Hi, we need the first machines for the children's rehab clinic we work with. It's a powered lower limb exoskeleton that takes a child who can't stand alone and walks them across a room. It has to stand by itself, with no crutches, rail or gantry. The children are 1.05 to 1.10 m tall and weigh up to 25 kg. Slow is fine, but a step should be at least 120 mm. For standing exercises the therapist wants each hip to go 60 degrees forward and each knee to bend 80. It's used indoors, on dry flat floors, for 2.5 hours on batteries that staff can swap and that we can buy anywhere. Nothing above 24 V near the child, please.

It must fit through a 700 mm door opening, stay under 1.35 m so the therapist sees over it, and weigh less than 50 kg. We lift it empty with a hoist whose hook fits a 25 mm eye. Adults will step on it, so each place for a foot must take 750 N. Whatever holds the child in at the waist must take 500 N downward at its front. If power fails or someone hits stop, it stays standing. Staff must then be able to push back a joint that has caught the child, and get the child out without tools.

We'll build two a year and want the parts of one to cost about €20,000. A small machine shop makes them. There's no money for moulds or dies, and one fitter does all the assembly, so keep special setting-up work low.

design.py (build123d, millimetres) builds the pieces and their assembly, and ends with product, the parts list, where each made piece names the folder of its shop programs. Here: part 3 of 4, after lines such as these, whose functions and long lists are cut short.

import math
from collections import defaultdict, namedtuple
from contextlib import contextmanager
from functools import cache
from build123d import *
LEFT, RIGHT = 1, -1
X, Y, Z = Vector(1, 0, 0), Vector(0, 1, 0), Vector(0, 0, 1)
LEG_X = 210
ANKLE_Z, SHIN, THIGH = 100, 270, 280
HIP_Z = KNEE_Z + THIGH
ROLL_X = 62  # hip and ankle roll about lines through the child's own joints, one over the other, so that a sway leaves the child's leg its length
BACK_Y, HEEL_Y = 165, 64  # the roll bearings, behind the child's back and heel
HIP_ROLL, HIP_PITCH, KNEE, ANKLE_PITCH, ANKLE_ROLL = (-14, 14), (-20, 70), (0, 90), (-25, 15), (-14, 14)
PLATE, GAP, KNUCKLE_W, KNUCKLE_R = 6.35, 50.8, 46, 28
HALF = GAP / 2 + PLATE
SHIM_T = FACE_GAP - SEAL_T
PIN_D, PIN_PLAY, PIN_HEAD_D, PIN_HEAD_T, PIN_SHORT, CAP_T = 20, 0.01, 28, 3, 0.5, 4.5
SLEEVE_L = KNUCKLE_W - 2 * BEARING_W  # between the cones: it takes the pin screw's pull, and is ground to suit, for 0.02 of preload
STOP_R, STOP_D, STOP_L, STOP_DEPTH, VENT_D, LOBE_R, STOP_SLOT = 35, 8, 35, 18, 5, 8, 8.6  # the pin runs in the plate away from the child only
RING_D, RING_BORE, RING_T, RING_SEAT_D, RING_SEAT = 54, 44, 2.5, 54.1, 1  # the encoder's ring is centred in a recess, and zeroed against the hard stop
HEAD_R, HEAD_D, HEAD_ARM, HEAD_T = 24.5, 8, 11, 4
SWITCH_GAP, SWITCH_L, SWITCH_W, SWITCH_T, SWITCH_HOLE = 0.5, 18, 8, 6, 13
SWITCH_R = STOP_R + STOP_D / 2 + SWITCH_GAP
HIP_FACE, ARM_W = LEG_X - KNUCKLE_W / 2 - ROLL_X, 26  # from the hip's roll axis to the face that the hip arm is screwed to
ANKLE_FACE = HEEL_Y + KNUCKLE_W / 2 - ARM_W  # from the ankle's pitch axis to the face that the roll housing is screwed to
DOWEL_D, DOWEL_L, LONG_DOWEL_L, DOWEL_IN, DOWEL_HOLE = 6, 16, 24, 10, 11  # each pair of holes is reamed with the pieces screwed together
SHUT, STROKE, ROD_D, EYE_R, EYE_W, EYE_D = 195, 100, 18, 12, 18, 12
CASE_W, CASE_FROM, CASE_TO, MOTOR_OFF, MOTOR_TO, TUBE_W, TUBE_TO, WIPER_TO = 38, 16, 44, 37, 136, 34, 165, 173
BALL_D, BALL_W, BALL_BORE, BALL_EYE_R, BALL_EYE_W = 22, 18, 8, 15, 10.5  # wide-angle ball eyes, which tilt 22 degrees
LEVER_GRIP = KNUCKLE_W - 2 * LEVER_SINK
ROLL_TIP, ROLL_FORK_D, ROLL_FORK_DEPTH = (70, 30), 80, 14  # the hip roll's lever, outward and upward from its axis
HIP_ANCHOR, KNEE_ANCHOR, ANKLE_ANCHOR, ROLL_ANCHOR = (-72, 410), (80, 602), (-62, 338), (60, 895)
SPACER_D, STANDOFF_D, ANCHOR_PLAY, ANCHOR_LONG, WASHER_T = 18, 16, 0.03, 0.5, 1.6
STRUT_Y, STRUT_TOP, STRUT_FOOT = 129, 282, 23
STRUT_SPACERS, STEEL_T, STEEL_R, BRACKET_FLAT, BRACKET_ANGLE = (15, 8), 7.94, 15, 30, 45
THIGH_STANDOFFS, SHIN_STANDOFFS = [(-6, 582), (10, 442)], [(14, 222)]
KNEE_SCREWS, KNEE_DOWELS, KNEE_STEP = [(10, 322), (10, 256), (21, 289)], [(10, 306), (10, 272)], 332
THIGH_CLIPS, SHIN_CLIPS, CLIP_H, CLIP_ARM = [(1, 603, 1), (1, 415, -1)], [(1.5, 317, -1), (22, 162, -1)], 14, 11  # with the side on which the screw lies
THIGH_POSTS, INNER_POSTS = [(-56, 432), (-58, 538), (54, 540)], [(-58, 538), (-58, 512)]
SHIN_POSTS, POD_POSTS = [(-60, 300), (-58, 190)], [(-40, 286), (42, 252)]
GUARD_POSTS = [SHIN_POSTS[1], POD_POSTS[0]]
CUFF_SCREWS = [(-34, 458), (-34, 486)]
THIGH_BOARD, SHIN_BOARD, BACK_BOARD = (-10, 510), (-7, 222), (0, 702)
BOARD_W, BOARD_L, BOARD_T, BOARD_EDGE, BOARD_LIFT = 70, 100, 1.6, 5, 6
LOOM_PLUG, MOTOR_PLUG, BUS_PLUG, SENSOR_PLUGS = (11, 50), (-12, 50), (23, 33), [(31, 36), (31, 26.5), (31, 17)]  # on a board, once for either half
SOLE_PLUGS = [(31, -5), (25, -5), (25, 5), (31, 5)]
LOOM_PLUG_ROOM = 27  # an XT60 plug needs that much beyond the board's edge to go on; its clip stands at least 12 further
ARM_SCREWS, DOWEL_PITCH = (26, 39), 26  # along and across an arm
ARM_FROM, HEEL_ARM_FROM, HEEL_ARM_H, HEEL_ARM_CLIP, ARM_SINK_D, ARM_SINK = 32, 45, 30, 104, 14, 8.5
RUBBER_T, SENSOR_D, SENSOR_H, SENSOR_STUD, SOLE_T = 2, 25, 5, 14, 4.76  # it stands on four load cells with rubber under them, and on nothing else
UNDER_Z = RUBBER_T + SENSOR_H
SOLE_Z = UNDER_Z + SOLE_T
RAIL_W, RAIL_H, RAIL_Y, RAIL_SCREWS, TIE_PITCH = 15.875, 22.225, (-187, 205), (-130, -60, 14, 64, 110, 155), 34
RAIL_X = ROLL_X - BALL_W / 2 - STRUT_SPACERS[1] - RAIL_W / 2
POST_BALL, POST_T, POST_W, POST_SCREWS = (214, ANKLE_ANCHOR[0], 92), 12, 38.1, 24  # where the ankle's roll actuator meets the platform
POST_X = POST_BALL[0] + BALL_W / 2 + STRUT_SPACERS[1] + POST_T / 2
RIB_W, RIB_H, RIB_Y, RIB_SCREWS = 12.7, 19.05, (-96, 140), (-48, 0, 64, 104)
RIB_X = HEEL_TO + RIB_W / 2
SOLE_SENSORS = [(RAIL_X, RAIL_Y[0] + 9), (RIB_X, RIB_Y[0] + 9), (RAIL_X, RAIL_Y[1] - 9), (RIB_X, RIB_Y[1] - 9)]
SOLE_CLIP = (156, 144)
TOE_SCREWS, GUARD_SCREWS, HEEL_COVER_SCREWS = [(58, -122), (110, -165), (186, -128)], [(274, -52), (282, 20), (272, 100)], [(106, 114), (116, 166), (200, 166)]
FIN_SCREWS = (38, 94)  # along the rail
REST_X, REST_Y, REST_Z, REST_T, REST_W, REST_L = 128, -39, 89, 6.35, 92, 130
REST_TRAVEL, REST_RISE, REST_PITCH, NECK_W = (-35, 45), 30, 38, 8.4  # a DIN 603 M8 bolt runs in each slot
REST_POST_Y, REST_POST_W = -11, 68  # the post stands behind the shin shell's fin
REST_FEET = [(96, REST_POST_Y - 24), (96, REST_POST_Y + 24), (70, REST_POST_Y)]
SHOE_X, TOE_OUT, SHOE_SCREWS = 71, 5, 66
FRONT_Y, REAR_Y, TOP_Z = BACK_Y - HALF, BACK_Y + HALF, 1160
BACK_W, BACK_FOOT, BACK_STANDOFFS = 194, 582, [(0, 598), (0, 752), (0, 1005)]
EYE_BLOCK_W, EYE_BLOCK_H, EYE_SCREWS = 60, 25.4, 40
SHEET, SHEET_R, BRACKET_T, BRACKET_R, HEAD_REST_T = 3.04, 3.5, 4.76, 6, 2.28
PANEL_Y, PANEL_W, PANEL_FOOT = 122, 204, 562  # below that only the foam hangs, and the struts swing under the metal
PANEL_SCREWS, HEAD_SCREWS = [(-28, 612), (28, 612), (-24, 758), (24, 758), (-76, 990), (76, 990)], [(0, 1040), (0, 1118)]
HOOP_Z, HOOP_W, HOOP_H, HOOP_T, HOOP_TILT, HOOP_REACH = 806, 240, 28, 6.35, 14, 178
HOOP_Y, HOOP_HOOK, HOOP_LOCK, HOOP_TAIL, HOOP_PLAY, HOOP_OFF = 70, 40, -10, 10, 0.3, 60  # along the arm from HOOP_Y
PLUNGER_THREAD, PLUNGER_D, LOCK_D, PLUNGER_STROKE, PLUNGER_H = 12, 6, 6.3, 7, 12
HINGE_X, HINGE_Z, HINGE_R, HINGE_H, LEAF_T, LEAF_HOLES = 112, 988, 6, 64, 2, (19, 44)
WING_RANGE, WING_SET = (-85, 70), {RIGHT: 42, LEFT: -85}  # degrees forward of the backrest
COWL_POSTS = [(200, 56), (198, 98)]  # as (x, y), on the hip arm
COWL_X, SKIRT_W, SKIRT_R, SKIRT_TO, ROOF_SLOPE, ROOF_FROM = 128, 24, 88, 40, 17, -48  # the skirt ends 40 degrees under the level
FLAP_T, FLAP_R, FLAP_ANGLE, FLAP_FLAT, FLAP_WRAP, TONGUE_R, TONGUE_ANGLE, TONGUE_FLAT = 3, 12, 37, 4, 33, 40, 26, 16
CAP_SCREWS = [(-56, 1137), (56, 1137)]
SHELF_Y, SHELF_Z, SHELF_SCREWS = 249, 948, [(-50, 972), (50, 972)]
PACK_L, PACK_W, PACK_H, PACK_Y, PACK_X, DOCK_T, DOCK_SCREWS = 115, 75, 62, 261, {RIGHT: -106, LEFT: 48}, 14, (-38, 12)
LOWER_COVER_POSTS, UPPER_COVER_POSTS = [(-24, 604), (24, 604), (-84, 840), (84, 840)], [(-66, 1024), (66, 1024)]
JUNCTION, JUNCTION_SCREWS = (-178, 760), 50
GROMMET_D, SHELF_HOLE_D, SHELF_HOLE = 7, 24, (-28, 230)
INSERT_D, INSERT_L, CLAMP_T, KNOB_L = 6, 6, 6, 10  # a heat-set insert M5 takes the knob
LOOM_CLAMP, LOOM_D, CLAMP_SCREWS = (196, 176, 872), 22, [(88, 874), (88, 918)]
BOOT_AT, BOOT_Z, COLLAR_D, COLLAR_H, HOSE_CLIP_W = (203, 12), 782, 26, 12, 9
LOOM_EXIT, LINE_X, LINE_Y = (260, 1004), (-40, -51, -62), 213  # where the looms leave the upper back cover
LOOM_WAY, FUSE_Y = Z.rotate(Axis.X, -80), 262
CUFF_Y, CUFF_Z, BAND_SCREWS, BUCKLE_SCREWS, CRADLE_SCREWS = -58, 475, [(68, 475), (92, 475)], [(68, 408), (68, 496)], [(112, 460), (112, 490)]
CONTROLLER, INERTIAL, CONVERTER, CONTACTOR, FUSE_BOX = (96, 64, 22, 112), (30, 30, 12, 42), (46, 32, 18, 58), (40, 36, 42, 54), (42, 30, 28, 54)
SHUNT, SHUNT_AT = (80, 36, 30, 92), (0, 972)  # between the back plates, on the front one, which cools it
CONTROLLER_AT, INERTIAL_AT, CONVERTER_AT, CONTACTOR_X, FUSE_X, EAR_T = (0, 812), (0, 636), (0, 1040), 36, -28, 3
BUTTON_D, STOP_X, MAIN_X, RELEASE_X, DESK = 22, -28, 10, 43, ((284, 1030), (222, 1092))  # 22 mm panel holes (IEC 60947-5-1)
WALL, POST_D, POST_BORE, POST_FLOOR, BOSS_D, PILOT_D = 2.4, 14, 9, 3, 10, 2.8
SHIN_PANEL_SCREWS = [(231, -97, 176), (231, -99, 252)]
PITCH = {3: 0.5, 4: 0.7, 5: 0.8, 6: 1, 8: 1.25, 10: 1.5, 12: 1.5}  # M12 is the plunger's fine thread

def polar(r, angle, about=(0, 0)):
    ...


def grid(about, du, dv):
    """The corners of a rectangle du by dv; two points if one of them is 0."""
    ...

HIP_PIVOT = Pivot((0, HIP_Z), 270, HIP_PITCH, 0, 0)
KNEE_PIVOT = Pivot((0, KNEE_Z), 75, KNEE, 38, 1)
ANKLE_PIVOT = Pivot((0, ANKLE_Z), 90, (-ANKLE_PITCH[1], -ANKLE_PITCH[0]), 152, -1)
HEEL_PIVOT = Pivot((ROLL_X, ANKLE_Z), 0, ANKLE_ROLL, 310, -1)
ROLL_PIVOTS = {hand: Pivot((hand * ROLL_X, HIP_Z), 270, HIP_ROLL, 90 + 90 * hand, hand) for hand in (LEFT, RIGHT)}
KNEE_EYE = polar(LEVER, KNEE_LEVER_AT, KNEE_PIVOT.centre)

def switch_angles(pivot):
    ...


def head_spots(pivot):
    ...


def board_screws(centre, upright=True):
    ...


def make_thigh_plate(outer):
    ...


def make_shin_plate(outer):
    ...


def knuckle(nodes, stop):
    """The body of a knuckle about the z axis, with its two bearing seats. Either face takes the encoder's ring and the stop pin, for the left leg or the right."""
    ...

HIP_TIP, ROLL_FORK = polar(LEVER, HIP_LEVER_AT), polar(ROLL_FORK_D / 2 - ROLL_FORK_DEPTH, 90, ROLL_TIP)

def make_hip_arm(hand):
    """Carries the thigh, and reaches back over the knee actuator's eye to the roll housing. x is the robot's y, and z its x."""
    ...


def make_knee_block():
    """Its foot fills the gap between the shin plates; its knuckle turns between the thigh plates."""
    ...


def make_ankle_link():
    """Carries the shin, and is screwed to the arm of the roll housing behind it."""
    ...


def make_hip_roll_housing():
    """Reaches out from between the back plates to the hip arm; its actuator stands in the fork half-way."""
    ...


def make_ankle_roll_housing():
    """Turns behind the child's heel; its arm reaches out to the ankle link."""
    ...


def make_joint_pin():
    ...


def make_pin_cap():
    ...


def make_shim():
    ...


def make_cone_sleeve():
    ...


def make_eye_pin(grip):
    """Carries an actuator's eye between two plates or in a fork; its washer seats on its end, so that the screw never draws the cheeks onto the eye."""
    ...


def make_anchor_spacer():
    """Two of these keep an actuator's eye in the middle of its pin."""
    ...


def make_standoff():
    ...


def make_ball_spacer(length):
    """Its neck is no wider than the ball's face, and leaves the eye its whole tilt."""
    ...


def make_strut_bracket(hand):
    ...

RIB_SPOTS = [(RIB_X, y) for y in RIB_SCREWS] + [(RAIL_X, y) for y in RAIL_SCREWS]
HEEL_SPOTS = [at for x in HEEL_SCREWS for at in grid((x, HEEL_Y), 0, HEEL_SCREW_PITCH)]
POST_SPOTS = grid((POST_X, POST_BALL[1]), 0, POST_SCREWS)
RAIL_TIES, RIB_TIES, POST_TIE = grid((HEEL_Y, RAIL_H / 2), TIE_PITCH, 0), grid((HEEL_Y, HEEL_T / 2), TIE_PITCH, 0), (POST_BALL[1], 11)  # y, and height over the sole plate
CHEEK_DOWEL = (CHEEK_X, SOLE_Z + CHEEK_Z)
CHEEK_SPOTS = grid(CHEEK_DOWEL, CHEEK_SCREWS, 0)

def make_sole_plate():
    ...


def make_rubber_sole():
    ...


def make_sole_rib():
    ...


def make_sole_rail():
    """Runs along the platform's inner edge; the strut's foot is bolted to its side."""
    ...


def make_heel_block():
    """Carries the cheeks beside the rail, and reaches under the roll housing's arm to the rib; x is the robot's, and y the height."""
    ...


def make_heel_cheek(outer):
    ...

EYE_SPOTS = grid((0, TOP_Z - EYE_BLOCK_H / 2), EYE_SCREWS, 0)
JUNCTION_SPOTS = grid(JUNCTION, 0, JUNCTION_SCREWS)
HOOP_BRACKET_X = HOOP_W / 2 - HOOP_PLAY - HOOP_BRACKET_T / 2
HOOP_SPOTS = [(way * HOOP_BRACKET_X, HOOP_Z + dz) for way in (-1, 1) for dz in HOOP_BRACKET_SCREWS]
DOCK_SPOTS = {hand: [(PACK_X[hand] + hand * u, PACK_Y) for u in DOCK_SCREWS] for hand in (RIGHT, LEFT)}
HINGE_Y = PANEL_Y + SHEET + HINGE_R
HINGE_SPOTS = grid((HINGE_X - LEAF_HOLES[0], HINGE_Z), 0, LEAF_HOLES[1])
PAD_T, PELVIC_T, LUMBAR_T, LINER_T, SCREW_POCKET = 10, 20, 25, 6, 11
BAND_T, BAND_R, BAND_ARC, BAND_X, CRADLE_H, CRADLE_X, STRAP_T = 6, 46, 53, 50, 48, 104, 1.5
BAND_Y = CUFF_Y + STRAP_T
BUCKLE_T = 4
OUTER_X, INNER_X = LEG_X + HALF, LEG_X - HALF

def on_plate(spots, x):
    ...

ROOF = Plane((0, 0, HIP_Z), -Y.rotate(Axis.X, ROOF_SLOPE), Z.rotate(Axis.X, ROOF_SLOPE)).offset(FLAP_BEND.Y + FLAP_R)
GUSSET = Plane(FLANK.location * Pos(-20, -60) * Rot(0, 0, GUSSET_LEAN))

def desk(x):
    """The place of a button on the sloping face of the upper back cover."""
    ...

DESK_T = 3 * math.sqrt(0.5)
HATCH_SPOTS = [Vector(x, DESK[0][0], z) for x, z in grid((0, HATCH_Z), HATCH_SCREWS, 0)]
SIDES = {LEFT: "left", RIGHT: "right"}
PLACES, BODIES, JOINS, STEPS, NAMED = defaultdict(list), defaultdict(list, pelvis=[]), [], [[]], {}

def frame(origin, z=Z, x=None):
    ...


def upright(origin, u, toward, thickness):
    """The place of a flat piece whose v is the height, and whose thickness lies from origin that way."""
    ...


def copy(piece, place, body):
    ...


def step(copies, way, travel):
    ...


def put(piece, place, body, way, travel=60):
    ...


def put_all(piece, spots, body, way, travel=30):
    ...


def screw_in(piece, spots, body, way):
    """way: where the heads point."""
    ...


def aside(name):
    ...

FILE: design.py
class Joint:
    """The hardware of one pivot. Its sensors lie on the side out; fork and knuckle are the two bodies."""

    def __init__(self, pivot, plane, out, fork, knuckle):
        self.pivot, self.plane, self.out, self.fork, self.knuckle = pivot, plane, out, fork, knuckle

    def at(self, height, spot=None):
        return self.plane.from_local_coords(spot or self.pivot.centre) + self.out * height

    def bearings(self, piece, place):
        self.holder = put(piece, place, self.knuckle, Z)
        for way in (1, -1):
            seat = frame(self.at(way * KNUCKLE_W / 2), -self.out * way)
            cup, _ = step([copy("Bearing cup", seat, self.knuckle), copy("Bearing cone", seat, self.fork)], self.out * way, 30)
            JOINS.append([cup, self.holder, "press"])
            if way > 0:
                put("Cone sleeve", frame(self.at(-SLEEVE_L / 2), self.out), self.fork, -self.out, 40)
        JOINS.append([put("Encoder ring", frame(self.at(KNUCKLE_W / 2 - RING_SEAT), self.out), self.knuckle, self.out, 20), self.holder, "glue"])
        self.stop = put("Stop pin", frame(self.at(KNUCKLE_W / 2 - STOP_DEPTH, polar(STOP_R, self.pivot.stop, self.pivot.centre)), self.out), self.knuckle, self.out, STOP_DEPTH + 5)
        JOINS.append([self.stop, self.holder, "press"])

    def seal(self, way, travel):
        put("Bearing seal", frame(self.at(way * KNUCKLE_W / 2), -self.out * way), self.fork, self.out, travel)

    def pin(self):
        put("Joint pin", frame(self.at(-HALF), self.out), self.fork, -self.out, 70)
        put("Shim", frame(self.at(-GAP / 2), self.out), self.fork, self.out, 70)
        self.seal(-1, 70)

    def shim(self):
        self.seal(1, 20)
        put("Shim", frame(self.at(GAP / 2 - SHIM_T), self.out), self.fork, self.out, 20)

    def close(self):
        put("Pin cap", frame(self.at(HALF), self.out), self.fork, self.out, 20)
        screw_in("Pin screw", [self.at(HALF + CAP_T)], self.fork, self.out)
        probe, screw = (self.at(HALF, spot) for spot in head_spots(self.pivot))
        put("Encoder read head", frame(probe, self.out, screw - probe), self.fork, self.out, 20)
        screws, self.leads = [screw + self.out * HEAD_T], [probe + self.out * HEAD_T]
        for angle in switch_angles(self.pivot):
            nose, hole = (self.at(HALF, polar(r, angle, self.pivot.centre)) for r in (SWITCH_R, SWITCH_R + SWITCH_HOLE))
            put("Limit switch", frame(nose, self.out, hole - nose), self.fork, self.out, 20)
            screws.append(hole + self.out * SWITCH_T)
            self.leads.append((nose + hole) / 2 + self.out * SWITCH_T)
        screw_in("Sensor screw", screws, self.fork, self.out)


ACTUATORS = {}


def actuator(name, base, tip, motor, way, kind="Actuator"):
    """Case and rod between two eyes, the motor lying on that side."""
    along = (tip - base).normalized()
    across = motor.cross(along).normalized()
    place = frame(base, along, across)
    copies = [copy(f"{kind} case", place, f"{name} case"), copy(f"{kind} rod", frame(tip, along, across), f"{name} rod")]
    ACTUATORS[name] = dict(base=base, tip=tip, along=along, copies=copies, place=place, lead=(place * Pos(0, MOTOR_OFF, MOTOR_TO)).position)
    return step(copies, way, 80) if way else copies


def lever_pin(tip, out, body):
    """The headed pin through a knuckle's fork and an actuator's rod, shut by a washer and a screw."""
    put("Lever pin", frame(tip - out * LEVER_GRIP / 2, out), body, -out, 50)
    anchor_screws([tip], out, body, LEVER_GRIP)


def ball_bolt(spacer, at, way, body, beside):
    """Bolts a ball to its spacer; way: where the head points."""
    length = STRUT_SPACERS[spacer == "Short ball spacer"]
    put(spacer, frame(at - way * (BALL_W / 2 + length), way), body, beside, 40)
    screw_in("Strut bolt", [at + way * BALL_W / 2], body, way)


def cable_clip(at, out, toward, body):
    """toward: the side on which its screw lies."""
    put("Cable clip", frame(at, out, toward), body, out, 30)
    screw_in("Trim screw", [Vector(at) + toward * CLIP_ARM + out * EAR_T], body, out)


def anchor_pins(spots, out, body):
    step([copy("Anchor pin", frame(at - out * HALF, out), body) for at in spots], -out, 70)
    step([copy("Anchor spacer", frame(at - out * GAP / 2, out), body) for at in spots], out, 80)


def outer_spacers(spots, out, body):
    step([copy("Anchor spacer", frame(at + out * GAP / 2, -out), body) for at in spots], out, 50)


def anchor_screws(spots, out, body, grip=2 * HALF):
    ends = [at + out * (grip / 2 + ANCHOR_LONG) for at in spots]
    put_all("Anchor washer", ends, body, out, 10)
    screw_in("Short frame screw", [at + out * WASHER_T for at in ends], body, out)


def standoffs(spots, out, body):
    put_all("Standoff", spots, body, out, 60)
    screw_in("Frame screw", [at - out * HALF for at in spots], body, -out)


def grommets(spots, wall, body, piece="Grommet"):
    JOINS.extend([grommet, wall, "press"] for grommet in put_all(piece, spots, body, Z, 8))


def dowels(spots, out, holder, body, piece="Dowel"):
    """Pressed into the face of holder on which spots lie."""
    JOINS.extend([dowel, holder, "press"] for dowel in put_all(piece, [Vector(at) - out * DOWEL_IN for at in spots], body, out, 20))


BOARDS = {}


def board(name, centre, out, across, body):
    BOARDS[name] = plane = Plane(centre + out * BOARD_LIFT, across, out)
    spots = [plane.from_local_coords(at) for at in board_screws((0, 0))]
    put_all("Board spacer", [at - out * BOARD_LIFT for at in spots], body, out)
    put("Driver board", plane.location, body, out, 30)
    screw_in("Board screw", [at + out * BOARD_T for at in spots], body, out)


JOINTS = {}

def platform(s):
    n, out = SIDES[s], X * s
    foot, rest = f"{n} platform", f"{n} footrest"
    on_sole = lambda spots, z: [(s * x, y, z) for x, y in spots]
    flat = lambda z, t: frame((0, 0, z + t * (s < 0)), Z * s, X * s)
    beside = lambda spots, x: [(s * x, y, SOLE_Z + height) for y, height in spots]
    roll = JOINTS[f"{n} ankle roll"] = Joint(HEEL_PIVOT, Plane((0, HEEL_Y, 0), out, -Y * s), Y, foot, f"{n} ankle link")
    with aside(f"{n} ankle roll housing"):
        roll.bearings("Ankle roll housing", frame(roll.at(0), -Y, out))
        cable_clip(roll.at(KNUCKLE_W / 2) + out * HEEL_ARM_CLIP - Z * CLIP_ARM, Y, Z, roll.knuckle)
    with aside(foot):
        put("Sole plate", flat(UNDER_Z, SOLE_T), foot, Z)
        heel = put("Heel block", frame((0, HEEL_Y, SOLE_Z), -Y * s, out), foot, Z)
        for way in (-1, 1):
            dowels([roll.at(way * GAP / 2, CHEEK_DOWEL)], Y * way, heel, foot)
        put("Roll post", frame((s * POST_X, POST_BALL[1], SOLE_Z), X, Y), foot, Z)
        screw_in("Frame screw", on_sole(HEEL_SPOTS + POST_SPOTS, UNDER_Z), foot, -Z)
        put("Sole rail", Pos(s * RAIL_X, 0, SOLE_Z), foot, -out, 30)
        screw_in("Tie screw", beside(RAIL_TIES, RAIL_X - RAIL_W / 2), foot, -out)
        put("Sole rib", Pos(s * RIB_X, 0, SOLE_Z), foot, out, 30)
        screw_in("Bracket screw", beside([*RIB_TIES, POST_TIE], RIB_X + RIB_W / 2), foot, out)
        screw_in("Frame screw", on_sole(RIB_SPOTS, UNDER_Z), foot, -Z)
        put(f"Heel fin {n}", Location(), foot, -out, 30)
        screw_in("Shell screw", on_sole([(RAIL_X, y) for y in FIN_SCREWS], SOLE_Z + RAIL_H + POST_FLOOR), foot, Z)
        for way, piece in ((-1, "Front heel cheek"), (1, "Heel cheek")):
            roll.plate = put(piece, upright(roll.at(way * GAP / 2, (0, 0)), out, Y * way, PLATE), foot, Y * way)
            screw_in("Frame screw", [roll.at(way * HALF, at) for at in CHEEK_SPOTS], foot, Y * way)
            if way < 0:
                roll.pin()
                step([f"@{n} ankle roll housing"], Y, 80)
                roll.shim()
        roll.close()
        cable_clip(*on_sole([SOLE_CLIP], SOLE_Z), Z, Y, foot)
        post = put("Footrest post", frame((s * (REST_X + PLATE), REST_POST_Y, REST_Z + REST_RISE + REST_TRAVEL[0]), -out, -Z), foot, Z)
        screw_in("Short frame screw", on_sole(REST_FEET, UNDER_Z), foot, -Z)
        sensors = step([copy("Sole force sensor", Pos(at), foot) for at in on_sole(SOLE_SENSORS, RUBBER_T)], -Z, 25)
        JOINS.extend([pad, sensor, "glue"] for pad, sensor in zip(step([copy("Rubber sole", Pos(at), foot) for at in on_sole(SOLE_SENSORS, 0)], -Z, 10), sensors))
        with aside(rest):
            tread = put(f"Footrest {n}", frame((s * SHOE_X, REST_Y, REST_Z - REST_T * (s > 0)), Z * s, out), rest, Z)
            clamp = lambda x: [(s * x, y, z) for y, z in grid((REST_POST_Y, REST_Z + REST_RISE), REST_PITCH, 0)]
            bolts = step([copy("Footrest bolt", frame(at, -out, Z), rest) for at in clamp(REST_X - REST_T)], -out, 30)
            shoe = Pos(s * SHOE_X, REST_Y, REST_Z) * Rot(0, 0, s * TOE_OUT)
            JOINS.append([*step([copy("Shoe sole", shoe, rest), copy("Shoe upper", shoe, rest)], Z, 60), "glue"])
            screw_in("Shoe screw", [(shoe * Pos(*at, -REST_T)).position for at in grid((0, 0), 0, SHOE_SCREWS)], rest, -Z)
        step([f"@{rest}"], -out, 40)
        NAMED[rest] = tread, post, bolts[0]
        put_all("Washer M8", clamp(REST_X + PLATE), rest, out, 20)
        put_all("Lock nut M8", clamp(REST_X + PLATE + WASHER_T), rest, out, 20)


def leg(s):
    n, out = SIDES[s], X * s
    arm, thigh, shin, link, foot = (f"{n} {part}" for part in ("hip arm", "thigh", "shin", "ankle link", "platform"))
    plane = Plane((s * LEG_X, 0, 0), Y, X)
    at = lambda spots, height=0: [plane.from_local_coords(spot) + out * height for spot in spots]
    plate = lambda way: upright((s * (LEG_X + way * GAP / 2), 0, 0), Y, out * way, PLATE)
    hip = JOINTS[f"{n} hip pitch"] = Joint(HIP_PIVOT, plane, out, thigh, arm)
    knee = JOINTS[f"{n} knee"] = Joint(KNEE_PIVOT, plane, out, thigh, shin)
    ankle = JOINTS[f"{n} ankle pitch"] = Joint(ANKLE_PIVOT, plane, out, shin, link)
    with aside(arm):
        place = frame(hip.at(0), X, Y)
        hip.bearings(f"Hip arm {n}", place)
        tip = (place * Pos(*HIP_TIP)).position
        actuator(f"{n} hip pitch", *at([HIP_ANCHOR]), tip, Y, -Y, "Hip actuator")
        lever_pin(tip, out, arm)
    with aside(link):
        ankle.bearings("Ankle link", frame(ankle.at(0), X, Y))
        dowels([(x, ANKLE_FACE, z) for x, z in grid((s * LEG_X, ANKLE_Z), DOWEL_PITCH, 0)], Y, ankle.holder, link)
    with aside(f"{n} knee block"):
        knee.bearings("Knee block", frame(knee.at(0), X, Y))
        dowels(at(KNEE_DOWELS, GAP / 2), out, knee.holder, shin)
        dowels(at(KNEE_DOWELS, -GAP / 2), -out, knee.holder, shin, "Long dowel")
    platform(s)
    with aside(f"{n} leg"):
        NAMED[thigh] = put("Inner thigh plate", plate(-1), thigh, out)
        standoffs(at(THIGH_STANDOFFS), out, thigh)
        anchor_pins(at([HIP_ANCHOR, KNEE_ANCHOR]), out, thigh)
        hip.pin()
        knee.pin()
        step([f"@{arm}"], out, 90)
        step([f"@{n} knee block"], out, 90)
        put("Inner shin plate", plate(-1), shin, -out)
        put(f"Strut bracket {n}", upright((s * INNER_X, 0, 0), Y, -out, STEEL_T), shin, -out)
        screw_in("Bracket screw", at(KNEE_SCREWS, -HALF - STEEL_T), shin, -out)
        standoffs(at(SHIN_STANDOFFS), out, shin)
        anchor_pins(at([ANKLE_ANCHOR, KNEE_EYE]), out, shin)
        ankle.pin()
        step([f"@{link}"], out, 90)
        anchor, ball = *at([ANKLE_ANCHOR]), Vector(s * POST_BALL[0], *POST_BALL[1:])
        step(actuator(f"{n} ankle roll", anchor, ball, Y, None, "Ankle actuator") + [copy("Anchor ball", frame(anchor, X), shin), copy("Post ball", frame(ball, X), foot)], out, 80)
        actuator(f"{n} knee", *at([KNEE_ANCHOR, KNEE_EYE]), -Y, out)
        for body, piece, joints, anchors, screws, centre, clips in ((thigh, "Thigh plate", (hip, knee), [HIP_ANCHOR, KNEE_ANCHOR], THIGH_STANDOFFS, THIGH_BOARD, THIGH_CLIPS),
                                                                    (shin, "Shin plate", (ankle,), [ANKLE_ANCHOR, KNEE_EYE], SHIN_STANDOFFS + KNEE_SCREWS, SHIN_BOARD, SHIN_CLIPS)):
            outer_spacers(at(anchors), out, body)
            for joint in joints:
                joint.shim()
            outer = put(piece, plate(1), body, out)
            screw_in("Frame screw", at(screws, HALF), body, out)
            anchor_screws(at(anchors), out, body)
            for joint in joints:
                joint.plate = outer
                joint.close()
            for y, z, way in clips:
                cable_clip(*at([(y, z)], HALF), out, Y * way, body)
            board(body, *at([centre], HALF), out, Y, body)
        shell(f"Shin guard {n}", GUARD_POSTS, shin, s, -1)
        STEPS[-1].append({"put": [f"@{foot}"], "path": [Y * (DOWEL_L - DOWEL_IN + 2), -Z * 120]})
        screw_in("Arm screw", [(x, ANKLE_FACE + ARM_W - ARM_SINK, z) for x, z in grid((s * LEG_X, ANKLE_Z), *ARM_SCREWS)], link, Y)
        ball_bolt("Short ball spacer", ball, -out, foot, -Y)
        top, bottom = Vector(s * ROLL_X, STRUT_Y, STRUT_TOP), Vector(s * ROLL_X, STRUT_Y, STRUT_FOOT)
        strut = actuator(f"{n} ankle pitch", top, bottom, Y, None, "Strut")
        guide = copy("Strut guide", ACTUATORS[f"{n} ankle pitch"]["place"], f"{n} ankle pitch case")
        step(strut + [guide, copy("Eye ball", frame(top, Y), shin), copy("Eye ball", frame(bottom, X), foot)], (Y + Z).normalized(), 100)
        ball_bolt("Long ball spacer", top, Y, shin, Z)
        ball_bolt("Short ball spacer", bottom, out, foot, Y)
        cuff(s)
        leg_shells(s)


def cuff(s):
    n, out, thigh = SIDES[s], X * s, f"{SIDES[s]} thigh"
    on_frame = lambda spots, y: [(s * x, y, z) for x, z in spots]
    put(f"Cuff bracket {n}", upright((s * INNER_X, CUFF_SCREWS[0][0], 0), -Y, -out, BRACKET_T), thigh, -out)
    screw_in("Short frame screw", on_plate(CUFF_SCREWS, s * (INNER_X - BRACKET_T)), thigh, -out)
    place = frame((0, 0, CUFF_Z), Z * s, out)
    put("Thigh cradle", place, thigh, Y, 40)
    screw_in("Tapping screw", on_frame(CRADLE_SCREWS, CUFF_Y - BRACKET_T), thigh, -Y)
    ends = [Vector(at) for at in on_frame(BUCKLE_SCREWS, CUFF_Y - BRACKET_T)]
    put("Cuff buckle", frame((ends[0] + ends[1]) / 2, -Y, Z), thigh, -Y)
    screw_in("Trim screw", [at - Y * BUCKLE_T for at in ends], thigh, -Y)
    STEPS[-1].append({"put": [copy(f"Thigh strap {n}", Location(), thigh)], "in_place": "threaded"})
    put("Cuff band", place, thigh, Z, 50)
    screw_in("Box screw", on_frame(BAND_SCREWS, BAND_Y + BAND_T), thigh, Y)


def shell(piece, posts, body, s, face, way=None):
    """Screws a shell by its posts to the outer (1) or inner (-1) plate of a link."""
    out = X * s * face
    step([piece if piece[0] == "@" else copy(piece, Location(), body)], way or out, 180)
    screw_in("Shell screw", on_plate(posts, s * (LEG_X + face * (HALF + POST_FLOOR))), body, out)


def glued(group, pieces, body, way):
    with aside(group):
        JOINS.append([*(put(piece, Location(), body, way, 40) for piece in pieces), "glue"])
    return f"@{group}"


def leg_shells(s):
    n, out = SIDES[s], X * s
    thigh, shin, foot = f"{n} thigh", f"{n} shin", f"{n} platform"
    shell("Shin shell left" if s == LEFT else glued("right shin shell", ["Shin shell right", "Knee bar"], shin, X), SHIN_POSTS, shin, s, 1, -Y)
    put(f"Shin panel {n}", Location(), shin, (out - Y).normalized(), 30)
    screw_in("Panel screw", [(s * x, y, z) for x, y, z in SHIN_PANEL_SCREWS], shin, -Y)
    shell(f"Shin pod {n}", POD_POSTS, shin, s, 1)
    shell(glued(f"{n} thigh shell", [f"Lower thigh shell {n}", f"Upper thigh shell {n}"], thigh, Z), THIGH_POSTS, thigh, s, 1)
    shell("Black thigh panel" if s == LEFT else "Inner thigh cover", INNER_POSTS, thigh, s, -1, -Y if s == LEFT else None)
    for piece, screws, way in (("Heel cover", HEEL_COVER_SCREWS, Y), ("Toe cover", TOE_SCREWS, -Y), ("Ankle guard", GUARD_SCREWS, out)):
        put(f"{piece} {n}", Location(), foot, way, 120)
        screw_in("Tapping screw", [(s * x, y, UNDER_Z) for x, y in screws], foot, -Z)


def unit(piece, sizes, place):
    plane = Plane(place)
    put(piece, place, "pelvis", plane.z_dir)
    screw_in("Trim screw", [plane.from_local_coords((*at, EAR_T)) for at in grid((0, 0), sizes[3], 0)], "pelvis", plane.z_dir)


HOOP_BACK = Y.rotate(Axis.X, HOOP_TILT)


def trunk():
    body, plane = "pelvis", Plane((0, BACK_Y, 0), X, -Y)
    at = lambda spots, y=BACK_Y: [Vector(x, y, z) for x, z in spots]
    anchors, rolls = at(grid((0, ROLL_ANCHOR[1]), 2 * ROLL_ANCHOR[0], 0)), []
    for s, n in SIDES.items():
        roll = JOINTS[f"{n} hip roll"] = Joint(ROLL_PIVOTS[s], plane, Y, body, f"{n} hip arm")
        rolls.append(roll)
        with aside(f"{n} hip roll housing"):
            place = frame(roll.at(0), -Y * s, X * s)
            roll.bearings("Hip roll housing", place)
            dowels(on_plate(grid((BACK_Y, HIP_Z), DOWEL_PITCH, 0), s * (ROLL_X + HIP_FACE)), X * s, roll.holder, roll.knuckle)
            tip = (place * Pos(*ROLL_TIP)).position
            actuator(f"{n} hip roll", anchors[s > 0], tip, -X * s, Z, "Hip actuator")
            lever_pin(tip, Y, roll.knuckle)
    put("Front plate", upright((0, FRONT_Y, 0), X, Y, PLATE), body, Y)
    brackets = dict(zip(SIDES, step([copy("Hoop bracket", frame((s * HOOP_BRACKET_X, FRONT_Y, HOOP_Z), X, Y), body) for s in SIDES], -Y, 30)))
    screw_in("Frame screw", at(HOOP_SPOTS, FRONT_Y + PLATE), body, Y)
    unit("Shunt regulator", SHUNT, frame(*at([SHUNT_AT], FRONT_Y + PLATE), Y, X))
    standoffs(at(BACK_STANDOFFS), Y, body)
    put("Eye block", Pos(0, BACK_Y, TOP_Z - EYE_BLOCK_H), body, Y)
    screw_in("Frame screw", at(EYE_SPOTS, FRONT_Y), body, -Y)
    anchor_pins(anchors, Y, body)
    for roll, n in zip(rolls, SIDES.values()):
        roll.pin()
        step([f"@{n} hip roll housing"], Y, 90)
        roll.shim()
    outer_spacers(anchors, Y, body)
    rear = put("Rear plate", upright((0, REAR_Y, 0), X, -Y, PLATE), body, Y)
    screw_in("Frame screw", at(BACK_STANDOFFS + EYE_SPOTS, REAR_Y), body, Y)
    anchor_screws(anchors, Y, body)
    for roll in rolls:
        roll.plate = rear
        roll.close()

    board(body, *at([BACK_BOARD], REAR_Y), Y, Z, body)
    for piece, sizes, spot in (("Controller", CONTROLLER, CONTROLLER_AT), ("Inertial unit", INERTIAL, INERTIAL_AT), ("Converter", CONVERTER, CONVERTER_AT)):
        unit(piece, sizes, frame(*at([spot], REAR_Y), Y, X))
    shelf = put("Battery shelf", frame((0, SHELF_Y, SHELF_Z - BRACKET_T), Z, -Y), body, Y)
    screw_in("Shell screw", at(SHELF_SCREWS, REAR_Y + BRACKET_T), body, Y)
    grommets([(*SHELF_HOLE, SHELF_Z)], shelf, body, "Shelf grommet")
    bay = lambda s: frame((PACK_X[s], PACK_Y, SHELF_Z - BRACKET_T), Z, X * s)
    docks = {s: put("Battery dock", bay(s), body, Y, 90) for s in SIDES}
    screw_in("Shell screw", [(x, y, SHELF_Z) for spots in DOCK_SPOTS.values() for x, y in spots], body, Z)
    unit("Contactor", CONTACTOR, frame((CONTACTOR_X, SHELF_Y, SHELF_Z), Z, Y))
    unit("Fuse box", FUSE_BOX, Pos(FUSE_X, FUSE_Y, SHELF_Z))
    put("Junction box", frame(*at([JUNCTION], REAR_Y), Y, X), body, Y)
    screw_in("Box screw", at(JUNCTION_SPOTS, REAR_Y - PLATE), body, -Y)
    step([copy(f"Lower back cover {n}", Location(), body) for n in SIDES.values()], Y, 130)
    screw_in("Shell screw", at(LOWER_COVER_POSTS, REAR_Y + POST_FLOOR), body, Y)
    with aside("upper back cover"):
        cover = put("Upper back cover", Location(), body, Y)
        grommets([(x, LINE_Y, DESK[1][1]) for x in LINE_X], cover, body)
        JOINS.extend([insert, cover, "press"] for insert in put_all("Threaded insert", HATCH_SPOTS, body, Y, 10))
        for piece, x in (("Stop button", STOP_X), ("Main switch", MAIN_X), ("Brake release", RELEASE_X)):
            put(piece, desk(x).location, body, desk(x).z_dir, 50)
            put("Button nut", frame(desk(x).offset(-DESK_T).origin, -desk(x).z_dir, X), body, -desk(x).z_dir, 45)
    step(["@upper back cover"], Y, 110)
    screw_in("Shell screw", at(UPPER_COVER_POSTS, REAR_Y + POST_FLOOR), body, Y)
    put("Fuse hatch", Location(), body, Y, 20)
    screw_in("Hatch screw", [spot + Y * WALL for spot in HATCH_SPOTS], body, Y)
    put("Top cap", Location(), body, Z, 90)
    screw_in("Shell screw", at(CAP_SCREWS, FRONT_Y - POST_FLOOR), body, -Y)
    put("Lifting eye", Pos(0, BACK_Y, TOP_Z), body, Z, 40)
    clamp, radially = put("Loom clamp", Location(), body, X), lambda r: frame(X * r + LOOM_CLAMP, X)
    JOINS.append([put("Threaded insert", radially(LOOM_D / 2 + 1 + INSERT_L), body, X, 10), clamp, "press"])  # melted in with a hot tip
    screw_in("Shell screw", at(CLAMP_SCREWS, REAR_Y + CLAMP_T), body, Y)
    put("Star knob", radially(LOOM_D / 2 + KNOB_L), body, X, 30)  # its tip bears on the loom, with 3 mm left to squeeze it
    backrest()

    for s, n in SIDES.items():
        leg(s)
        arm, out = f"{n} hip arm", X * s
        step([f"@{n} leg"], out, 120)
        screw_in("Arm screw", on_plate(grid((BACK_Y, HIP_Z), *ARM_SCREWS), s * (ROLL_X + HIP_FACE + ARM_W - ARM_SINK)), arm, out)
        cowl = put(f"Hip cowl {n}", Location(), arm, Z, 90)
        screw_in("Shell screw", [(s * x, y, HIP_Z + KNUCKLE_R + POST_FLOOR) for x, y in COWL_POSTS], arm, Z)
        for piece, seat in (("flap", ROOF), ("gusset", GUSSET)):
            origin, normal, ahead = (Vector(s * v.X, v.Y, v.Z) for v in (seat.origin, seat.z_dir, seat.x_dir))
            NAMED[f"{n} {piece}"] = put(f"Cowl {piece} {n}", frame(origin + normal * FLAP_T * (s < 0), normal * s, ahead), arm, normal, 20)
            JOINS.append([NAMED[f"{n} {piece}"], cowl, "glue"])
        JOINS.append([put("Hip pad", upright((s * COWL_X, 0, 0), Y, -out, PAD_T), arm, -out, 15), cowl, "glue"])
        if s == LEFT:
            boot = put("Loom boot", Location(), arm, (out + Z).normalized(), 40)
            JOINS.extend([[boot, cowl, "glue"], [put("Hose clip", Pos(*BOOT_AT, BOOT_Z + 2), arm, Z, 20), boot, "clamp"]])

    hoop, nose = "waist hoop", Vector(0, HOOP_Y, HOOP_Z) - HOOP_BACK * HOOP_REACH
    on_arm = lambda s, x, u: Vector(s * x, HOOP_Y, HOOP_Z) + HOOP_BACK * u
    for s in SIDES:
        put_all("Hoop screw", [on_arm(s, HOOP_W / 2 - HOOP_PLAY, HOOP_HOOK)], body, X * s, 20)
    with aside(hoop):
        NAMED[hoop] = put("Waist hoop", frame(nose, HOOP_BACK, X), hoop, Y)
        JOINS.append([put("Belly pad", frame(nose, -HOOP_BACK, X), hoop, -HOOP_BACK), NAMED[hoop], "glue"])
    step([f"@{hoop}"], -HOOP_BACK, 120)
    for s, n in SIDES.items():
        place = frame(on_arm(s, HOOP_W / 2 + HOOP_T, HOOP_LOCK), X * s)
        NAMED[f"{n} plunger"] = *step([copy("Plunger body", place, hoop), copy("Plunger pin", place, f"{n} plunger")], X * s, 20), brackets[s], place.position
        top, _ = step([copy("Battery top", bay(s), body), copy("Battery base", bay(s), body)], X * s, 130)
        JOINS.append([top, docks[s], "snap"])


def backrest():
    body = "pelvis"
    at = lambda spots, y: [Vector(x, y, z) for x, z in spots]
    with aside("backrest"):
        panel = put("Backrest", upright((0, PANEL_Y, 0), X, Y, SHEET), body, Y)
        for piece, u, t in (("Back pad", X, PAD_T), ("Back pad", -X, PAD_T), ("Lumbar pad", X, LUMBAR_T), ("Pelvic pad", X, PELVIC_T)):
            NAMED[piece] = put(piece, upright((0, PANEL_Y, 0), u, -Y, t), body, -Y)
            JOINS.append([NAMED[piece], panel, "glue"])
        JOINS.append([put("Lumbar pad", upright((0, PANEL_Y - LUMBAR_T, 0), X, -Y, LUMBAR_T), body, -Y), NAMED["Lumbar pad"], "glue"])
        belt = copy("Pelvic belt", Location(), body)
        STEPS[-1].append({"put": [belt], "in_place": "threaded"})
        JOINS.append([belt, panel, "glue"])  # the slots take its pull, and the glue keeps it from creeping round
        for s, n in SIDES.items():
            wing, axis = f"{n} wing", Vector(s * HINGE_X, HINGE_Y, 0)
            along, ahead = ((X * s).rotate(Axis.Z, -s * (WING_SET[s] + turn)) for turn in (0, 90))
            place = frame(axis + Z * HINGE_Z, Z * s, X * s)
            NAMED[wing] = step([copy("Hinge fixed leaf", place, body), copy("Hinge moving leaf", place * Rot(0, 0, -WING_SET[s]), wing)], X * s, 60)
            screw_in("Hinge screw", [(s * x, PANEL_Y + SHEET + LEAF_T, z) for x, z in HINGE_SPOTS], body, Y)
            plate = put(f"Wing {n}", upright(axis + ahead * HINGE_R, along, ahead, SHEET), wing, along)
            screw_in("Hinge screw", [axis + along * u + ahead * (HINGE_R - LEAF_T) + Z * z for u, z in grid((LEAF_HOLES[0], HINGE_Z), 0, LEAF_HOLES[1])], wing, -ahead)
            JOINS.append([put("Wing pad", upright(axis + ahead * (HINGE_R + SHEET), along, ahead, LINER_T), wing, ahead, 20), plate, "glue"])
    put_all("Panel spacer", at(PANEL_SCREWS + HEAD_SCREWS, FRONT_Y), body, -Y)
    step(["@backrest"], -Y, 120)
    screw_in("Backrest screw", at(PANEL_SCREWS, PANEL_Y), body, -Y)
    rest = put("Head rest", upright((0, PANEL_Y, 0), X, -Y, HEAD_REST_T), body, Z, 160)
    screw_in("Backrest screw", at(HEAD_SCREWS, PANEL_Y - HEAD_REST_T), body, -Y)
    JOINS.append([put("Head pad", upright((0, PANEL_Y - HEAD_REST_T, 0), X, -Y, LINER_T), body, -Y, 90), rest, "glue"])


# ---------------------------------------------------------------- cables

GREY, RUBBER, SLEEVE = "#8d8d88 plastic", "black rubber", "#26242a plastic"
LOOM, LEG_LOOM, POWER, LINE, MOTOR_LEAD, BUS, SIGNAL = LOOM_D, 9, 4, 5, 6.5, 3.5, 2.4  # diameters
EDGE_PLUG_H, TOP_PLUG_H = BOARD_T + 4.5, BOARD_T + 8


def cable(d, finish, *runs):
    """Runs of (body, points); the cable passes each point half-way between the ways to its neighbours."""
    stations = [(body, Vector(at)) for body, spots in runs for at in spots]
    chords = [(b - a).normalized() for (_, a), (_, b) in zip(stations, stations[1:])]
    return {"d": d, "finish": finish, "through": [[body, at, (a + b).normalized()] for (body, at), a, b in zip(stations, chords[:1] + chords, chords + chords[-1:])]}


def plug(name, spot, toward=None):
    """The last points of a cable into a plug of a board, in that half of it which lies toward."""
    plane = BOARDS[name]
    half = math.copysign(1, plane.y_dir.dot(toward or plane.y_dir))
    at_edge, along = spot[1] == BOARD_L / 2, plane.y_dir * half if toward else -Z
    end = plane.from_local_coords((spot[0], spot[1] * half, EDGE_PLUG_H if at_edge else TOP_PLUG_H))
    return [end + along * (LOOM_PLUG_ROOM if spot == LOOM_PLUG else 6), end] if at_edge else [end + plane.z_dir * up + along * on for up, on in ((8.5, 16), (8.5, 5), (2, 0), (0, 0))]


def clipped(s, clip):
    """The two points of a loom that runs down through a clip."""
    return [(s * (OUTER_X + CLIP_H), clip[0], clip[1] + dz) for dz in (4, -4)]


def bus_tail(body, s, clip, half):
    """The signal cores of a loom, which leave its sleeve at the clip for a plug of their own."""
    return cable(BUS, RUBBER, (body, clipped(s, clip)[::round(half.Z)] + plug(body, BUS_PLUG, half)[1:]))


def motor_lead(name, *runs):
    unit = ACTUATORS[name]
    return cable(MOTOR_LEAD, RUBBER, (f"{name} case", [unit["lead"], unit["lead"] + unit["along"] * 6]), *runs)


def sensor_tails(name, first):
    """The first points of the leads from a joint's read head and its two limit switches, which run on to first."""
    joint = JOINTS[name]
    toward = lambda at: joint.out.cross(Vector(first) - at).cross(joint.out).normalized()
    return [(joint.fork, [at + joint.out * up + toward(at) * on for up, on in ((0, 0), (1.5, 0), (5, 4), (6, 10))]) for at in joint.leads]


def sensor_leads(name, to, half, run):
    """Each goes to a plug of its own in that half of the board of body to."""
    return [cable(SIGNAL, RUBBER, tail, run, (to, plug(to, spot, half))) for tail, spot in zip(sensor_tails(name, run[1][0]), SENSOR_PLUGS)]


def leg_cables(s):
    n = SIDES[s]
    thigh, shin, link, foot = (f"{n} {part}" for part in ("thigh", "shin", "ankle link", "platform"))
    on = lambda body, *spots, end=(): (body, [*((s * x, y, z) for x, y, z in spots), *end])
    on_sole = [(SOLE_CLIP[0] + dx, SOLE_CLIP[1], SOLE_Z + CLIP_H) for dx in (24, 14, 4, -4)]
    on_arm = [(ROLL_X + HEEL_ARM_CLIP + dx, HEEL_Y + KNUCKLE_W / 2 + CLIP_H, ANKLE_Z - CLIP_ARM) for dx in (-4, 4)]
    sole_ways = ([(43, -175, 37), (49, -164, 29), (48, -130, 15), (49, -60, 15), (50, 12, 14), (64, 27, 14), (116, 28, 16), (132, 34, 24), (136, 46, 27), (146, 86, 26), (176, 118, 26), (187, 136, 26)],
                 [(254, -84, 34), (261, -74, 31), (260, -30, 31), (259, 30, 30), (258, 92, 32), (249, 108, 35), (226, 124, 30), (200, 141, 26)],
                 [(42, 193, 37), (50, 186, 28), (62, 170, 16), (88, 151, 13.5), (112, 150.5, 13.5), (146, 163, 14), (178, 160, 20), (187, 151, 25)],
                 [(244, 133, 35), (228, 138, 31), (200, 143, 26)])
    from_cell = lambda at: [(*at, z) for z in (UNDER_Z + SENSOR_STUD, SOLE_Z + (RAIL_H if at[0] == RAIL_X else RIB_H))]
    from_cheek = [(116, 112, 84), (150, 114, 36), (178, 124, 27), (187, 137, 26)]
    return [
        motor_lead(f"{n} hip roll", on("pelvis", (72, 168, 728), (70, 178, 704), (74, 194, 692), (70, 206, 690), end=plug("pelvis", MOTOR_PLUG, X * s))),
        motor_lead(f"{n} hip pitch", on(thigh, (211, -28, 570), (230, -36, 590), (250, -30, 582), end=plug(thigh, MOTOR_PLUG, Z))),
        motor_lead(f"{n} knee", on(thigh, (226, 31, 442), (240, 36, 426), (257, 28, 420), (269, 6, 424), (263, -16, 434), end=plug(thigh, MOTOR_PLUG, -Z))),
        motor_lead(f"{n} ankle roll", on(shin, (218, -30, 178), (228, -50, 160), (244, -50, 156), (255, -30, 152), end=plug(shin, MOTOR_PLUG, -Z))),
        motor_lead(f"{n} ankle pitch", on(shin, (78, 162, 128), (90, 154, 156), (92, 136, 230), (116, 110, 274), (160, 76, 294), (212, 66, 302), (246, 54, 308), (267, 22, 310), (268, -4, 309), (259, -18, 298), end=plug(shin, MOTOR_PLUG, Z))),
        cable(LEG_LOOM, SLEEVE, (thigh, plug(thigh, LOOM_PLUG, -Z)[::-1] + clipped(s, THIGH_CLIPS[1])), on(thigh, (259, 1, 398), (269, 3, 378)),
              on(shin, (269, 3, 354), (259, 2, 334), end=clipped(s, SHIN_CLIPS[0]) + plug(shin, LOOM_PLUG, Z))),
        bus_tail(thigh, s, THIGH_CLIPS[1], -Z),
        bus_tail(thigh, s, THIGH_CLIPS[0], Z),
        bus_tail(shin, s, SHIN_CLIPS[0], Z),
        *sensor_leads(f"{n} hip roll", "pelvis", X * s, on("pelvis", (72, 210, 664), (70, 218, 700))),
        *sensor_leads(f"{n} hip pitch", thigh, Z, on(thigh, (265, 8, 572))),
        *sensor_leads(f"{n} knee", thigh, -Z, on(thigh, (272, 20, 436))),
        *sensor_leads(f"{n} ankle pitch", shin, Z, on(shin, (262, 4, 160), (272, 8, 200), (274, 12, 256), (272, 18, 280))),
        # The foot's seven leads run in one sleeve, which is clipped to platform, roll arm and shin, and hangs in a loop across either axis.
        *(cable(SIGNAL, RUBBER, tail, on(foot, *from_cheek, *on_sole[:2])) for tail in sensor_tails(f"{n} ankle roll", on(foot, *from_cheek)[1][0])),
        *(cable(SIGNAL, RUBBER, on(foot, *from_cell(at), *way, *on_sole[:2])) for at, way in zip(SOLE_SENSORS, sole_ways)),
        cable(LEG_LOOM, SLEEVE, on(foot, *on_sole[1:], (130, 143, 33), (118, 136, 56)), on(link, (127, 122, 80), (146, 107, 88), *on_arm, (200, 106, 86), (240, 106, 82)),
              on(shin, (266, 80, 86), (266, 44, 106), (258, 24, 138), end=clipped(s, SHIN_CLIPS[1])[::-1])),
        *(cable(SIGNAL, RUBBER, (shin, clipped(s, SHIN_CLIPS[1])[::-1]), on(shin, (262, 23, 174), end=plug(shin, spot, half)[1:])) for half, spots in ((-Z, SENSOR_PLUGS), (None, SOLE_PLUGS)) for spot in spots),
    ]

def trunk_cables():
    fixed = lambda d, finish, *spots: cable(d, finish, ("pelvis", spots))
    behind = lambda x, depth: [desk(x).offset(-depth - more).origin for more in (0, 3)]
    through_shelf = lambda dx, dy: [(SHELF_HOLE[0] + dx, SHELF_HOLE[1] + dy, z) for z in (SHELF_Z + 5, SHELF_Z - 6)]
    down_the_back = lambda dx, dy: [*through_shelf(dx, dy), (SHELF_HOLE[0] + dx, 208, 900), (SHELF_HOLE[0] + dx, 204, 868)]
    from_dock = lambda way, dy: [(-29 + way * x, SHELF_HOLE[1] + dy, 932) for x in (21, 17)] + [(SHELF_HOLE[0] + way * 6, y + dy, z) for y, z in ((SHELF_HOLE[1], 943), (SHELF_HOLE[1], 953))]
    line = lambda x, *spots: [(30, 234, 990), (26, 233, 1002), (-12, 230, 1004), (-43, 189 - x / 2, 1022), (-44, 189 - x / 2, 1044), (x, LINE_Y, 1074), (x, LINE_Y, 1084), (x, LINE_Y, 1094), *((u, LINE_Y, z) for u, z in spots)]
    into_thigh = lambda s, body: (body, [*clipped(s, THIGH_CLIPS[0]), *plug(body, LOOM_PLUG, Z)])
    clamp, wrapped = Vector(LOOM_CLAMP), [(152, 246, 984), (176, 216, 946), (190, 205, 908)]
    return [
        *(fixed(POWER, lead, *from_dock(way, dy), (FUSE_X + way * 7, 237 + dy, 967 - dy), (FUSE_X + way * 7, FUSE_Y - 15, 969 - dy))
          for way in (-1, 1) for lead, dy in ((RED, 4), (RUBBER, -1))),  # each dock's plus and minus to the fuse box
        *(fixed(POWER, lead, (-16, y, 976), (-16, y, 986), (6, y, 1006), (28, y, 1000), (30, y, 990)) for lead, y in ((RED, 256), (RUBBER, 264))),  # fuse box to contactor and terminal strip
        fixed(SIGNAL, RUBBER, (-28, FUSE_Y - 15, 960), (-28, 240, 960), *down_the_back(0, 5), (-36, 206, 844)),  # the packs' current monitors to the controller
        fixed(SIGNAL, RED, (-36, 256, 976), (-34, 254, 990), (-6, 236, 1010), (8, 226, 1026), *behind(MAIN_X, 30)[::-1]),  # fuse box to main switch
        fixed(SIGNAL, RED, *behind(MAIN_X, 30), (6, 224, 1026), (-6, 222, 1018), (-20, 219, 1018), *behind(STOP_X, 42)[::-1]),  # main switch to stop button, for the brake rail
        fixed(SIGNAL, RED, *behind(MAIN_X, 30), (20, 223, 1028), (36, 218, 1022), *behind(RELEASE_X, 42)[::-1]),  # main switch to the release's closed contact
        fixed(SIGNAL, RED, *behind(RELEASE_X, 42), (38, 214, 1026), (28, 210, 1030), (23, 209, 1031)),  # and on to the converter
        *(fixed(SIGNAL, lead, (-40, y, 976), (-36, y, 994), (6, y - 20, 1014), (38, 222, 1014), *behind(RELEASE_X, 42)[::-1]) for lead, y in ((RED, 264), (RUBBER, 270))),  # fuse box to brake release
        fixed(LINE, RUBBER, *behind(RELEASE_X, 42), (48, 217, 1016), (50, 232, 1004), (50, 243, 998), (50, 244, 990)),  # brake release to the terminal strip: the brake rail and ten release cores
        fixed(SIGNAL, RUBBER, (-12, 206, 1024), (-13, 207, 1012), *down_the_back(-1.5, -3), (-30, 206, 844)),  # converter to controller
        fixed(SIGNAL, RUBBER, *behind(STOP_X, 42), (-27, 217, 1014), *down_the_back(0, 0), (-24, 206, 844)),  # stop button to the controller's watchdog relay
        fixed(SIGNAL, RUBBER, *behind(STOP_X, 42), (-18, 216, 1012), (14, 224, 1004), (24, 231, 998), (25, 232, 990)),  # stop button to the contactor's coil
        fixed(SIGNAL, RUBBER, (44, 232, 990), (42, 228, 1002), (10, 214, 1002), (-20, 222, 980), *down_the_back(1.5, -3), (-16, 206, 844)),  # bus, logic rail and brake rail up to the looms
        fixed(SIGNAL, RUBBER, (0, 210, 780), (0, 211, 772), (0, 226, 740), (0, 226, 680), (0, 206, 660), (0, 204, 651)),  # controller to inertial unit
        fixed(BUS, RUBBER, (-48, 210, 792), (-54, 210, 792), (-68, 214, 770), (-64, 221, 738), *plug("pelvis", BUS_PLUG, -X)),  # controller to the pelvis board, with the brake rail there and back
        fixed(LINE, RUBBER, (40, 230, 990), (38, 227, 1005), (4, 222, 1012), (-22, 224, 986), *through_shelf(6, -5), (-18, 210, 922), (8, 202, 908), (26, 186, 914), (30, 160, 932), (30, 154, SHUNT_AT[1] - SHUNT[1] / 2)),  # motor rail to the shunt regulator
        fixed(LINE, RUBBER, (36, 230, 990), (34, 228, 1004), (4, 218, 1008), (-25, 220, 984), *through_shelf(0, -7.5), (-24, 208, 912), (-8, 203, 884), (30, 203, 870), (64, 208, 840), (80, 210, 780), (88, 209, 732), *plug("pelvis", LOOM_PLUG, X)),
        # From clamp to boot the loom arches forward, with length for the hip's whole roll.
        cable(LOOM, SLEEVE, ("pelvis", [(66, *LOOM_EXIT), (104, *LOOM_EXIT), *wrapped, (195, 204, 886), clamp + LOOM_WAY * 12, clamp - LOOM_WAY * 12, (198, 120, 869)]),
              ("left hip arm", [(203, 66, 868), (205, 22, 850), (204, 10, 816), (*BOOT_AT, BOOT_Z + COLLAR_H), (*BOOT_AT, BOOT_Z - 8)])),
        fixed(LOOM + 10, SLEEVE, *wrapped),  # its padded sleeve
        fixed(7, PALE, (104, *LOOM_EXIT), (130, 252, 992), (138, 232, 958), (156, 212, 916), (184, 209, 890), clamp + LOOM_WAY * 20),  # the left leg's motor rail, beside the loom down to the clamp
        fixed(LEG_LOOM, SLEEVE, (44, 258, 990), (46, 259, 998), (58, *LOOM_EXIT), (68, *LOOM_EXIT)),
        cable(LEG_LOOM, SLEEVE, ("left hip arm", [(*BOOT_AT, BOOT_Z - 6), (209, 14, 742), (232, 17, 706), (248, 15, 676), (252, 12, 652)]), ("left thigh", [(258, 3, 626)]), into_thigh(LEFT, "left thigh")),
        fixed(LINE, GREY, *line(LINE_X[0], (-42, 1150), (-62, 1180), (-104, 1187), (-144, 1170), (-175, 1118), (-186, 1066)), (-189, 205, 930), (-183, 206, 872)),
        fixed(LINE, GREY, *line(LINE_X[1], (-52, 1148), (-72, 1180), (-108, 1185), (-146, 1160), (-170, 1110), (-176, 1060)), (-183, 205, 930), (-177, 206, 872)),
        fixed(13, RED, (-180, 204, 876), (-186, 207, 850), (-190, LINE_Y, 815)),  # their plug and tail
        fixed(POWER, RUBBER, *line(LINE_X[2], (-80, 1108), (-132, 1096), (-170, 1068), (-184, 1000)), (-177, 205, 915), (-169, 207, 850), (-167, LINE_Y, 815)),
        cable(LEG_LOOM, SLEEVE, ("pelvis", [(-190, 214, 705), (-192, 214, 694), (-214, 210, 636)]), ("right hip arm", [(-238, 178, 582), (-256, 142, 590), (-257, 108, 620), (-256, 66, 629)]), ("right thigh", [(-258, 28, 633), (-258, 7, 624)]), into_thigh(RIGHT, "right thigh")),
    ]


# ---------------------------------------------------------------- how it moves

# axis: for the left leg; rated and peak in N m, speed in degrees a second. Rated is the actuator's force on its lever at the worst angle.
# The drivers allow half as much again for three seconds, and less on the hip roll.
# Half the child on a leg held straight out asks 125 of the hip pitch: that is lifted at peak current and held by the brake, which bears 185 there.
# Each range is that of the joint alone. The controller keeps the legs off each other, and shares the roll actuator's stroke between ankle pitch and roll; the actuators' own end switches back it up.
Drive = namedtuple("Drive", "on moves axis range rated peak speed")
AXES = {"hip roll": Drive(None, "hip arm", -Y, HIP_ROLL, 160, 200, 15), "hip pitch": Drive("hip arm", "thigh", -X, HIP_PITCH, 95, 142, 30), "knee": Drive("thigh", "shin", X, KNEE, 62, 93, 40),
        "ankle pitch": Drive("shin", "ankle link", -X, ANKLE_PITCH, 126, 190, 30), "ankle roll": Drive("ankle link", "platform", -Y, ANKLE_ROLL, 120, 180, 15)}


def mechanism():
    joints, loops, drives, stops = [], [], [], []
    for s, n in SIDES.items():
        for name, axis in AXES.items():
            key, on, moves = f"{n} {name}", f"{n} {axis.on}" if axis.on else "pelvis", f"{n} {axis.moves}"
            way, unit = axis.axis * (s if axis.axis.Y else 1), ACTUATORS[key]
            joints.append({"name": key, "type": "hinge", "on": on, "moves": moves, "at": JOINTS[key].at(0), "axis": way, "range": axis.range})
            partner = {"ankle pitch": "ankle roll", "ankle roll": "ankle pitch"}.get(name)  # both of the ankle's actuators reach from shin to platform, on balls
            holder, worked = (f"{n} shin", f"{n} platform") if partner else (moves, on) if name == "hip pitch" else (on, moves)
            length = (unit["tip"] - unit["base"]).length
            joints.append({"name": f"{key} swing", "type": "ball" if partner else "hinge", "on": holder, "moves": f"{key} case", "at": unit["base"], "axis": AXES[partner].axis if partner else way, "range": [-16, 16]})
            joints.append({"name": f"{key} stroke", "type": "slide", "on": f"{key} case", "moves": f"{key} rod", "at": unit["tip"], "axis": unit["along"], "range": [SHUT - length, SHUT + STROKE - length]})
            loops.append({"between": [f"{key} rod", worked], "at": unit["tip"], **({"type": "ball"} if partner else {"axis": way})})
            drives.append({"joint": key, "by": unit["copies"], "rated": axis.rated, "peak": axis.peak, "speed": axis.speed, "brake": True, **({"with": f"{n} {partner}"} if name == "ankle roll" else {})})
        rest, wing = f"{n} footrest", f"{n} wing"
        joints.append({"name": rest, "type": "slide", "on": f"{n} platform", "moves": rest, "at": [s * REST_X, REST_POST_Y, REST_Z + REST_RISE], "axis": Z, "range": REST_TRAVEL, "holds_by": NAMED[rest][:2]})
        stops += [{"joint": rest, "at": end, "between": NAMED[rest][1:]} for end in REST_TRAVEL]
        swing = [end - WING_SET[s] for end in WING_RANGE]
        joints.append({"name": wing, "type": "hinge", "on": "pelvis", "moves": wing, "at": [s * HINGE_X, HINGE_Y, HINGE_Z], "axis": -Z * s, "range": swing, "holds_by": NAMED[wing]})
        stops += [{"joint": wing, "at": end, "between": NAMED[wing]} for end in swing]
        plunger = f"{n} plunger"
        *pair, bracket, spot = NAMED[plunger]
        joints.append({"name": plunger, "type": "slide", "on": "waist hoop", "moves": plunger, "at": spot, "axis": X * s, "range": [0, PLUNGER_STROKE]})
        stops += [{"joint": plunger, "at": end, "between": pair} for end in (0, PLUNGER_STROKE)]
    joints.append({"name": "waist hoop", "type": "slide", "on": "pelvis", "moves": "waist hoop", "at": [0, HOOP_Y, HOOP_Z], "axis": -HOOP_BACK, "range": [0, HOOP_OFF], "comes_out": True,
                   "after": {f"{n} plunger": PLUNGER_STROKE for n in SIDES.values()}, "holds_by": [pair[1], bracket]})
    return {"joints": joints, "loops": loops, "drives": drives, "stops": stops}


def stride(left, right, sway, seconds):
    """Hip and knee of either leg, and the sway of the pelvis toward the left leg. The four roll axes form a parallelogram, so pelvis and platforms stay level."""
    move = {}
    for (s, n), (hip, knee) in zip(SIDES.items(), (left, right)):
        move |= {f"{n} hip roll": -s * sway, f"{n} hip pitch": hip, f"{n} knee": knee, f"{n} ankle pitch": knee - hip, f"{n} ankle roll": s * sway}
    return {"move": move, "seconds": seconds}


def placed(piece, part):
    return [place * part for place in PLACES[piece]]


def made(folder, material, finish):
    return {"folder": folder, "material": material, "finish": finish}


def bought(name, finish, material, grams, **more):
    return {"bought": name, "finish": finish, "material": material, "grams": grams, **more}


def thread(male, d, start, end, pitch=None):
    return {"male": male, "d": d, "pitch": pitch or PITCH[d], "from": start, "to": end}


CHILD_KG = 25
SWAY, STEP, LIFT = 13, 8, (32, 46)  # degrees: the sway puts the common centre of mass 41 mm inside the inner load cells (27 without the child), and the step is 150 long
A7075, A6061, A5052 = "aluminium 7075-T6", "aluminium 6061-T6", "aluminium 5052-H32"
RED, BLACK, PALE, FOAM, RED_FOAM = "#9c1020 paint", "#17171a paint", "#cfcabd plastic", "#2b2b30 plastic", "#9c1020 plastic"
ANODISED, BLACKENED = "black anodised", "blackened steel"
MOTOR = "18 V DC motor 38 x 64, 0.12 N m at 7500 rpm, 7.5:1 spur gears, 0.2 N m spring-applied brake, Hall encoder, end switches"
ACTUATOR = f"linear actuator 1500 N, 50 mm/s, stroke 100, 12 x 3 ball screw: {MOTOR}"
HIP_ACTUATOR = f"linear actuator 2400 N, 33 mm/s, stroke 100, 12 x 2 ball screw: {MOTOR}"
STRUT = f"linear actuator 1200 N, 67 mm/s, stroke 100, 12 x 4 ball screw, wide-angle ball eyes: {MOTOR}"
ANKLE_ACTUATOR = f"linear actuator 1200 N, 67 mm/s, stroke 100, 12 x 4 ball screw, ball eye 12 on the case, wide-angle ball eye on the rod: {MOTOR}"
PLUNGER = "spring-loaded indexing plunger M12 x 1.5, pin 6, stroke 7"
BEARING = "taper roller bearing 32004, 20 x 42 x 15"
PACK = "lithium-ion slide battery pack 18 V 5 Ah, with protection and thermistor"
HINGE = "torque hinge 4 N m, 64 x 52, with end stops"
SHOE = "child's laced shoe, size 28, with two M5 cleat nuts"

if __name__ == "__main__":
    trunk()
    assembly = Compound(children=[
        *placed("Thigh plate", make_thigh_plate(True)),  # Thigh plate
        *placed("Inner thigh plate", make_thigh_plate(False)),  # Inner thigh plate
        *placed("Shin plate", make_shin_plate(True)),  # Shin plate
        *placed("Inner shin plate", make_shin_plate(False)),  # Inner shin plate
        *placed("Hip arm left", make_hip_arm(LEFT)),  # Hip arm left
        *placed("Hip arm right", make_hip_arm(RIGHT)),  # Hip arm right
        *placed("Knee block", make_knee_block()),  # Knee block
        *placed("Ankle link", make_ankle_link()),  # Ankle link
        *placed("Hip roll housing", make_hip_roll_housing()),  # Hip roll housing
        *placed("Ankle roll housing", make_ankle_roll_housing()),  # Ankle roll housing
        *placed("Joint pin", make_joint_pin()),  # Joint pin
        *placed("Pin cap", make_pin_cap()),  # Pin cap
        *placed("Shim", make_shim()),  # Shim
        *placed("Cone sleeve", make_cone_sleeve()),  # Cone sleeve
        *placed("Anchor pin", make_eye_pin(2 * HALF)),  # Anchor pin
        *placed("Lever pin", make_eye_pin(LEVER_GRIP)),  # Lever pin
        *placed("Anchor spacer", make_anchor_spacer()),  # Anchor spacer
        *placed("Standoff", make_standoff()),  # Standoff
        *placed("Long ball spacer", make_ball_spacer(STRUT_SPACERS[0])),  # Long ball spacer
        *placed("Short ball spacer", make_ball_spacer(STRUT_SPACERS[1])),  # Short ball spacer
        *placed("Strut bracket left", make_strut_bracket(LEFT)),  # Strut bracket left
        *placed("Strut bracket right", make_strut_bracket(RIGHT)),  # Strut bracket right
        *placed("Sole plate", make_sole_plate()),  # Sole plate
        *placed("Rubber sole", make_rubber_sole()),  # Rubber sole
        *placed("Sole rib", make_sole_rib()),  # Sole rib
        *placed("Sole rail", make_sole_rail()),  # Sole rail
        *placed("Heel block", make_heel_block()),  # Heel block
        *placed("Heel cheek", make_heel_cheek(True)),  # Heel cheek
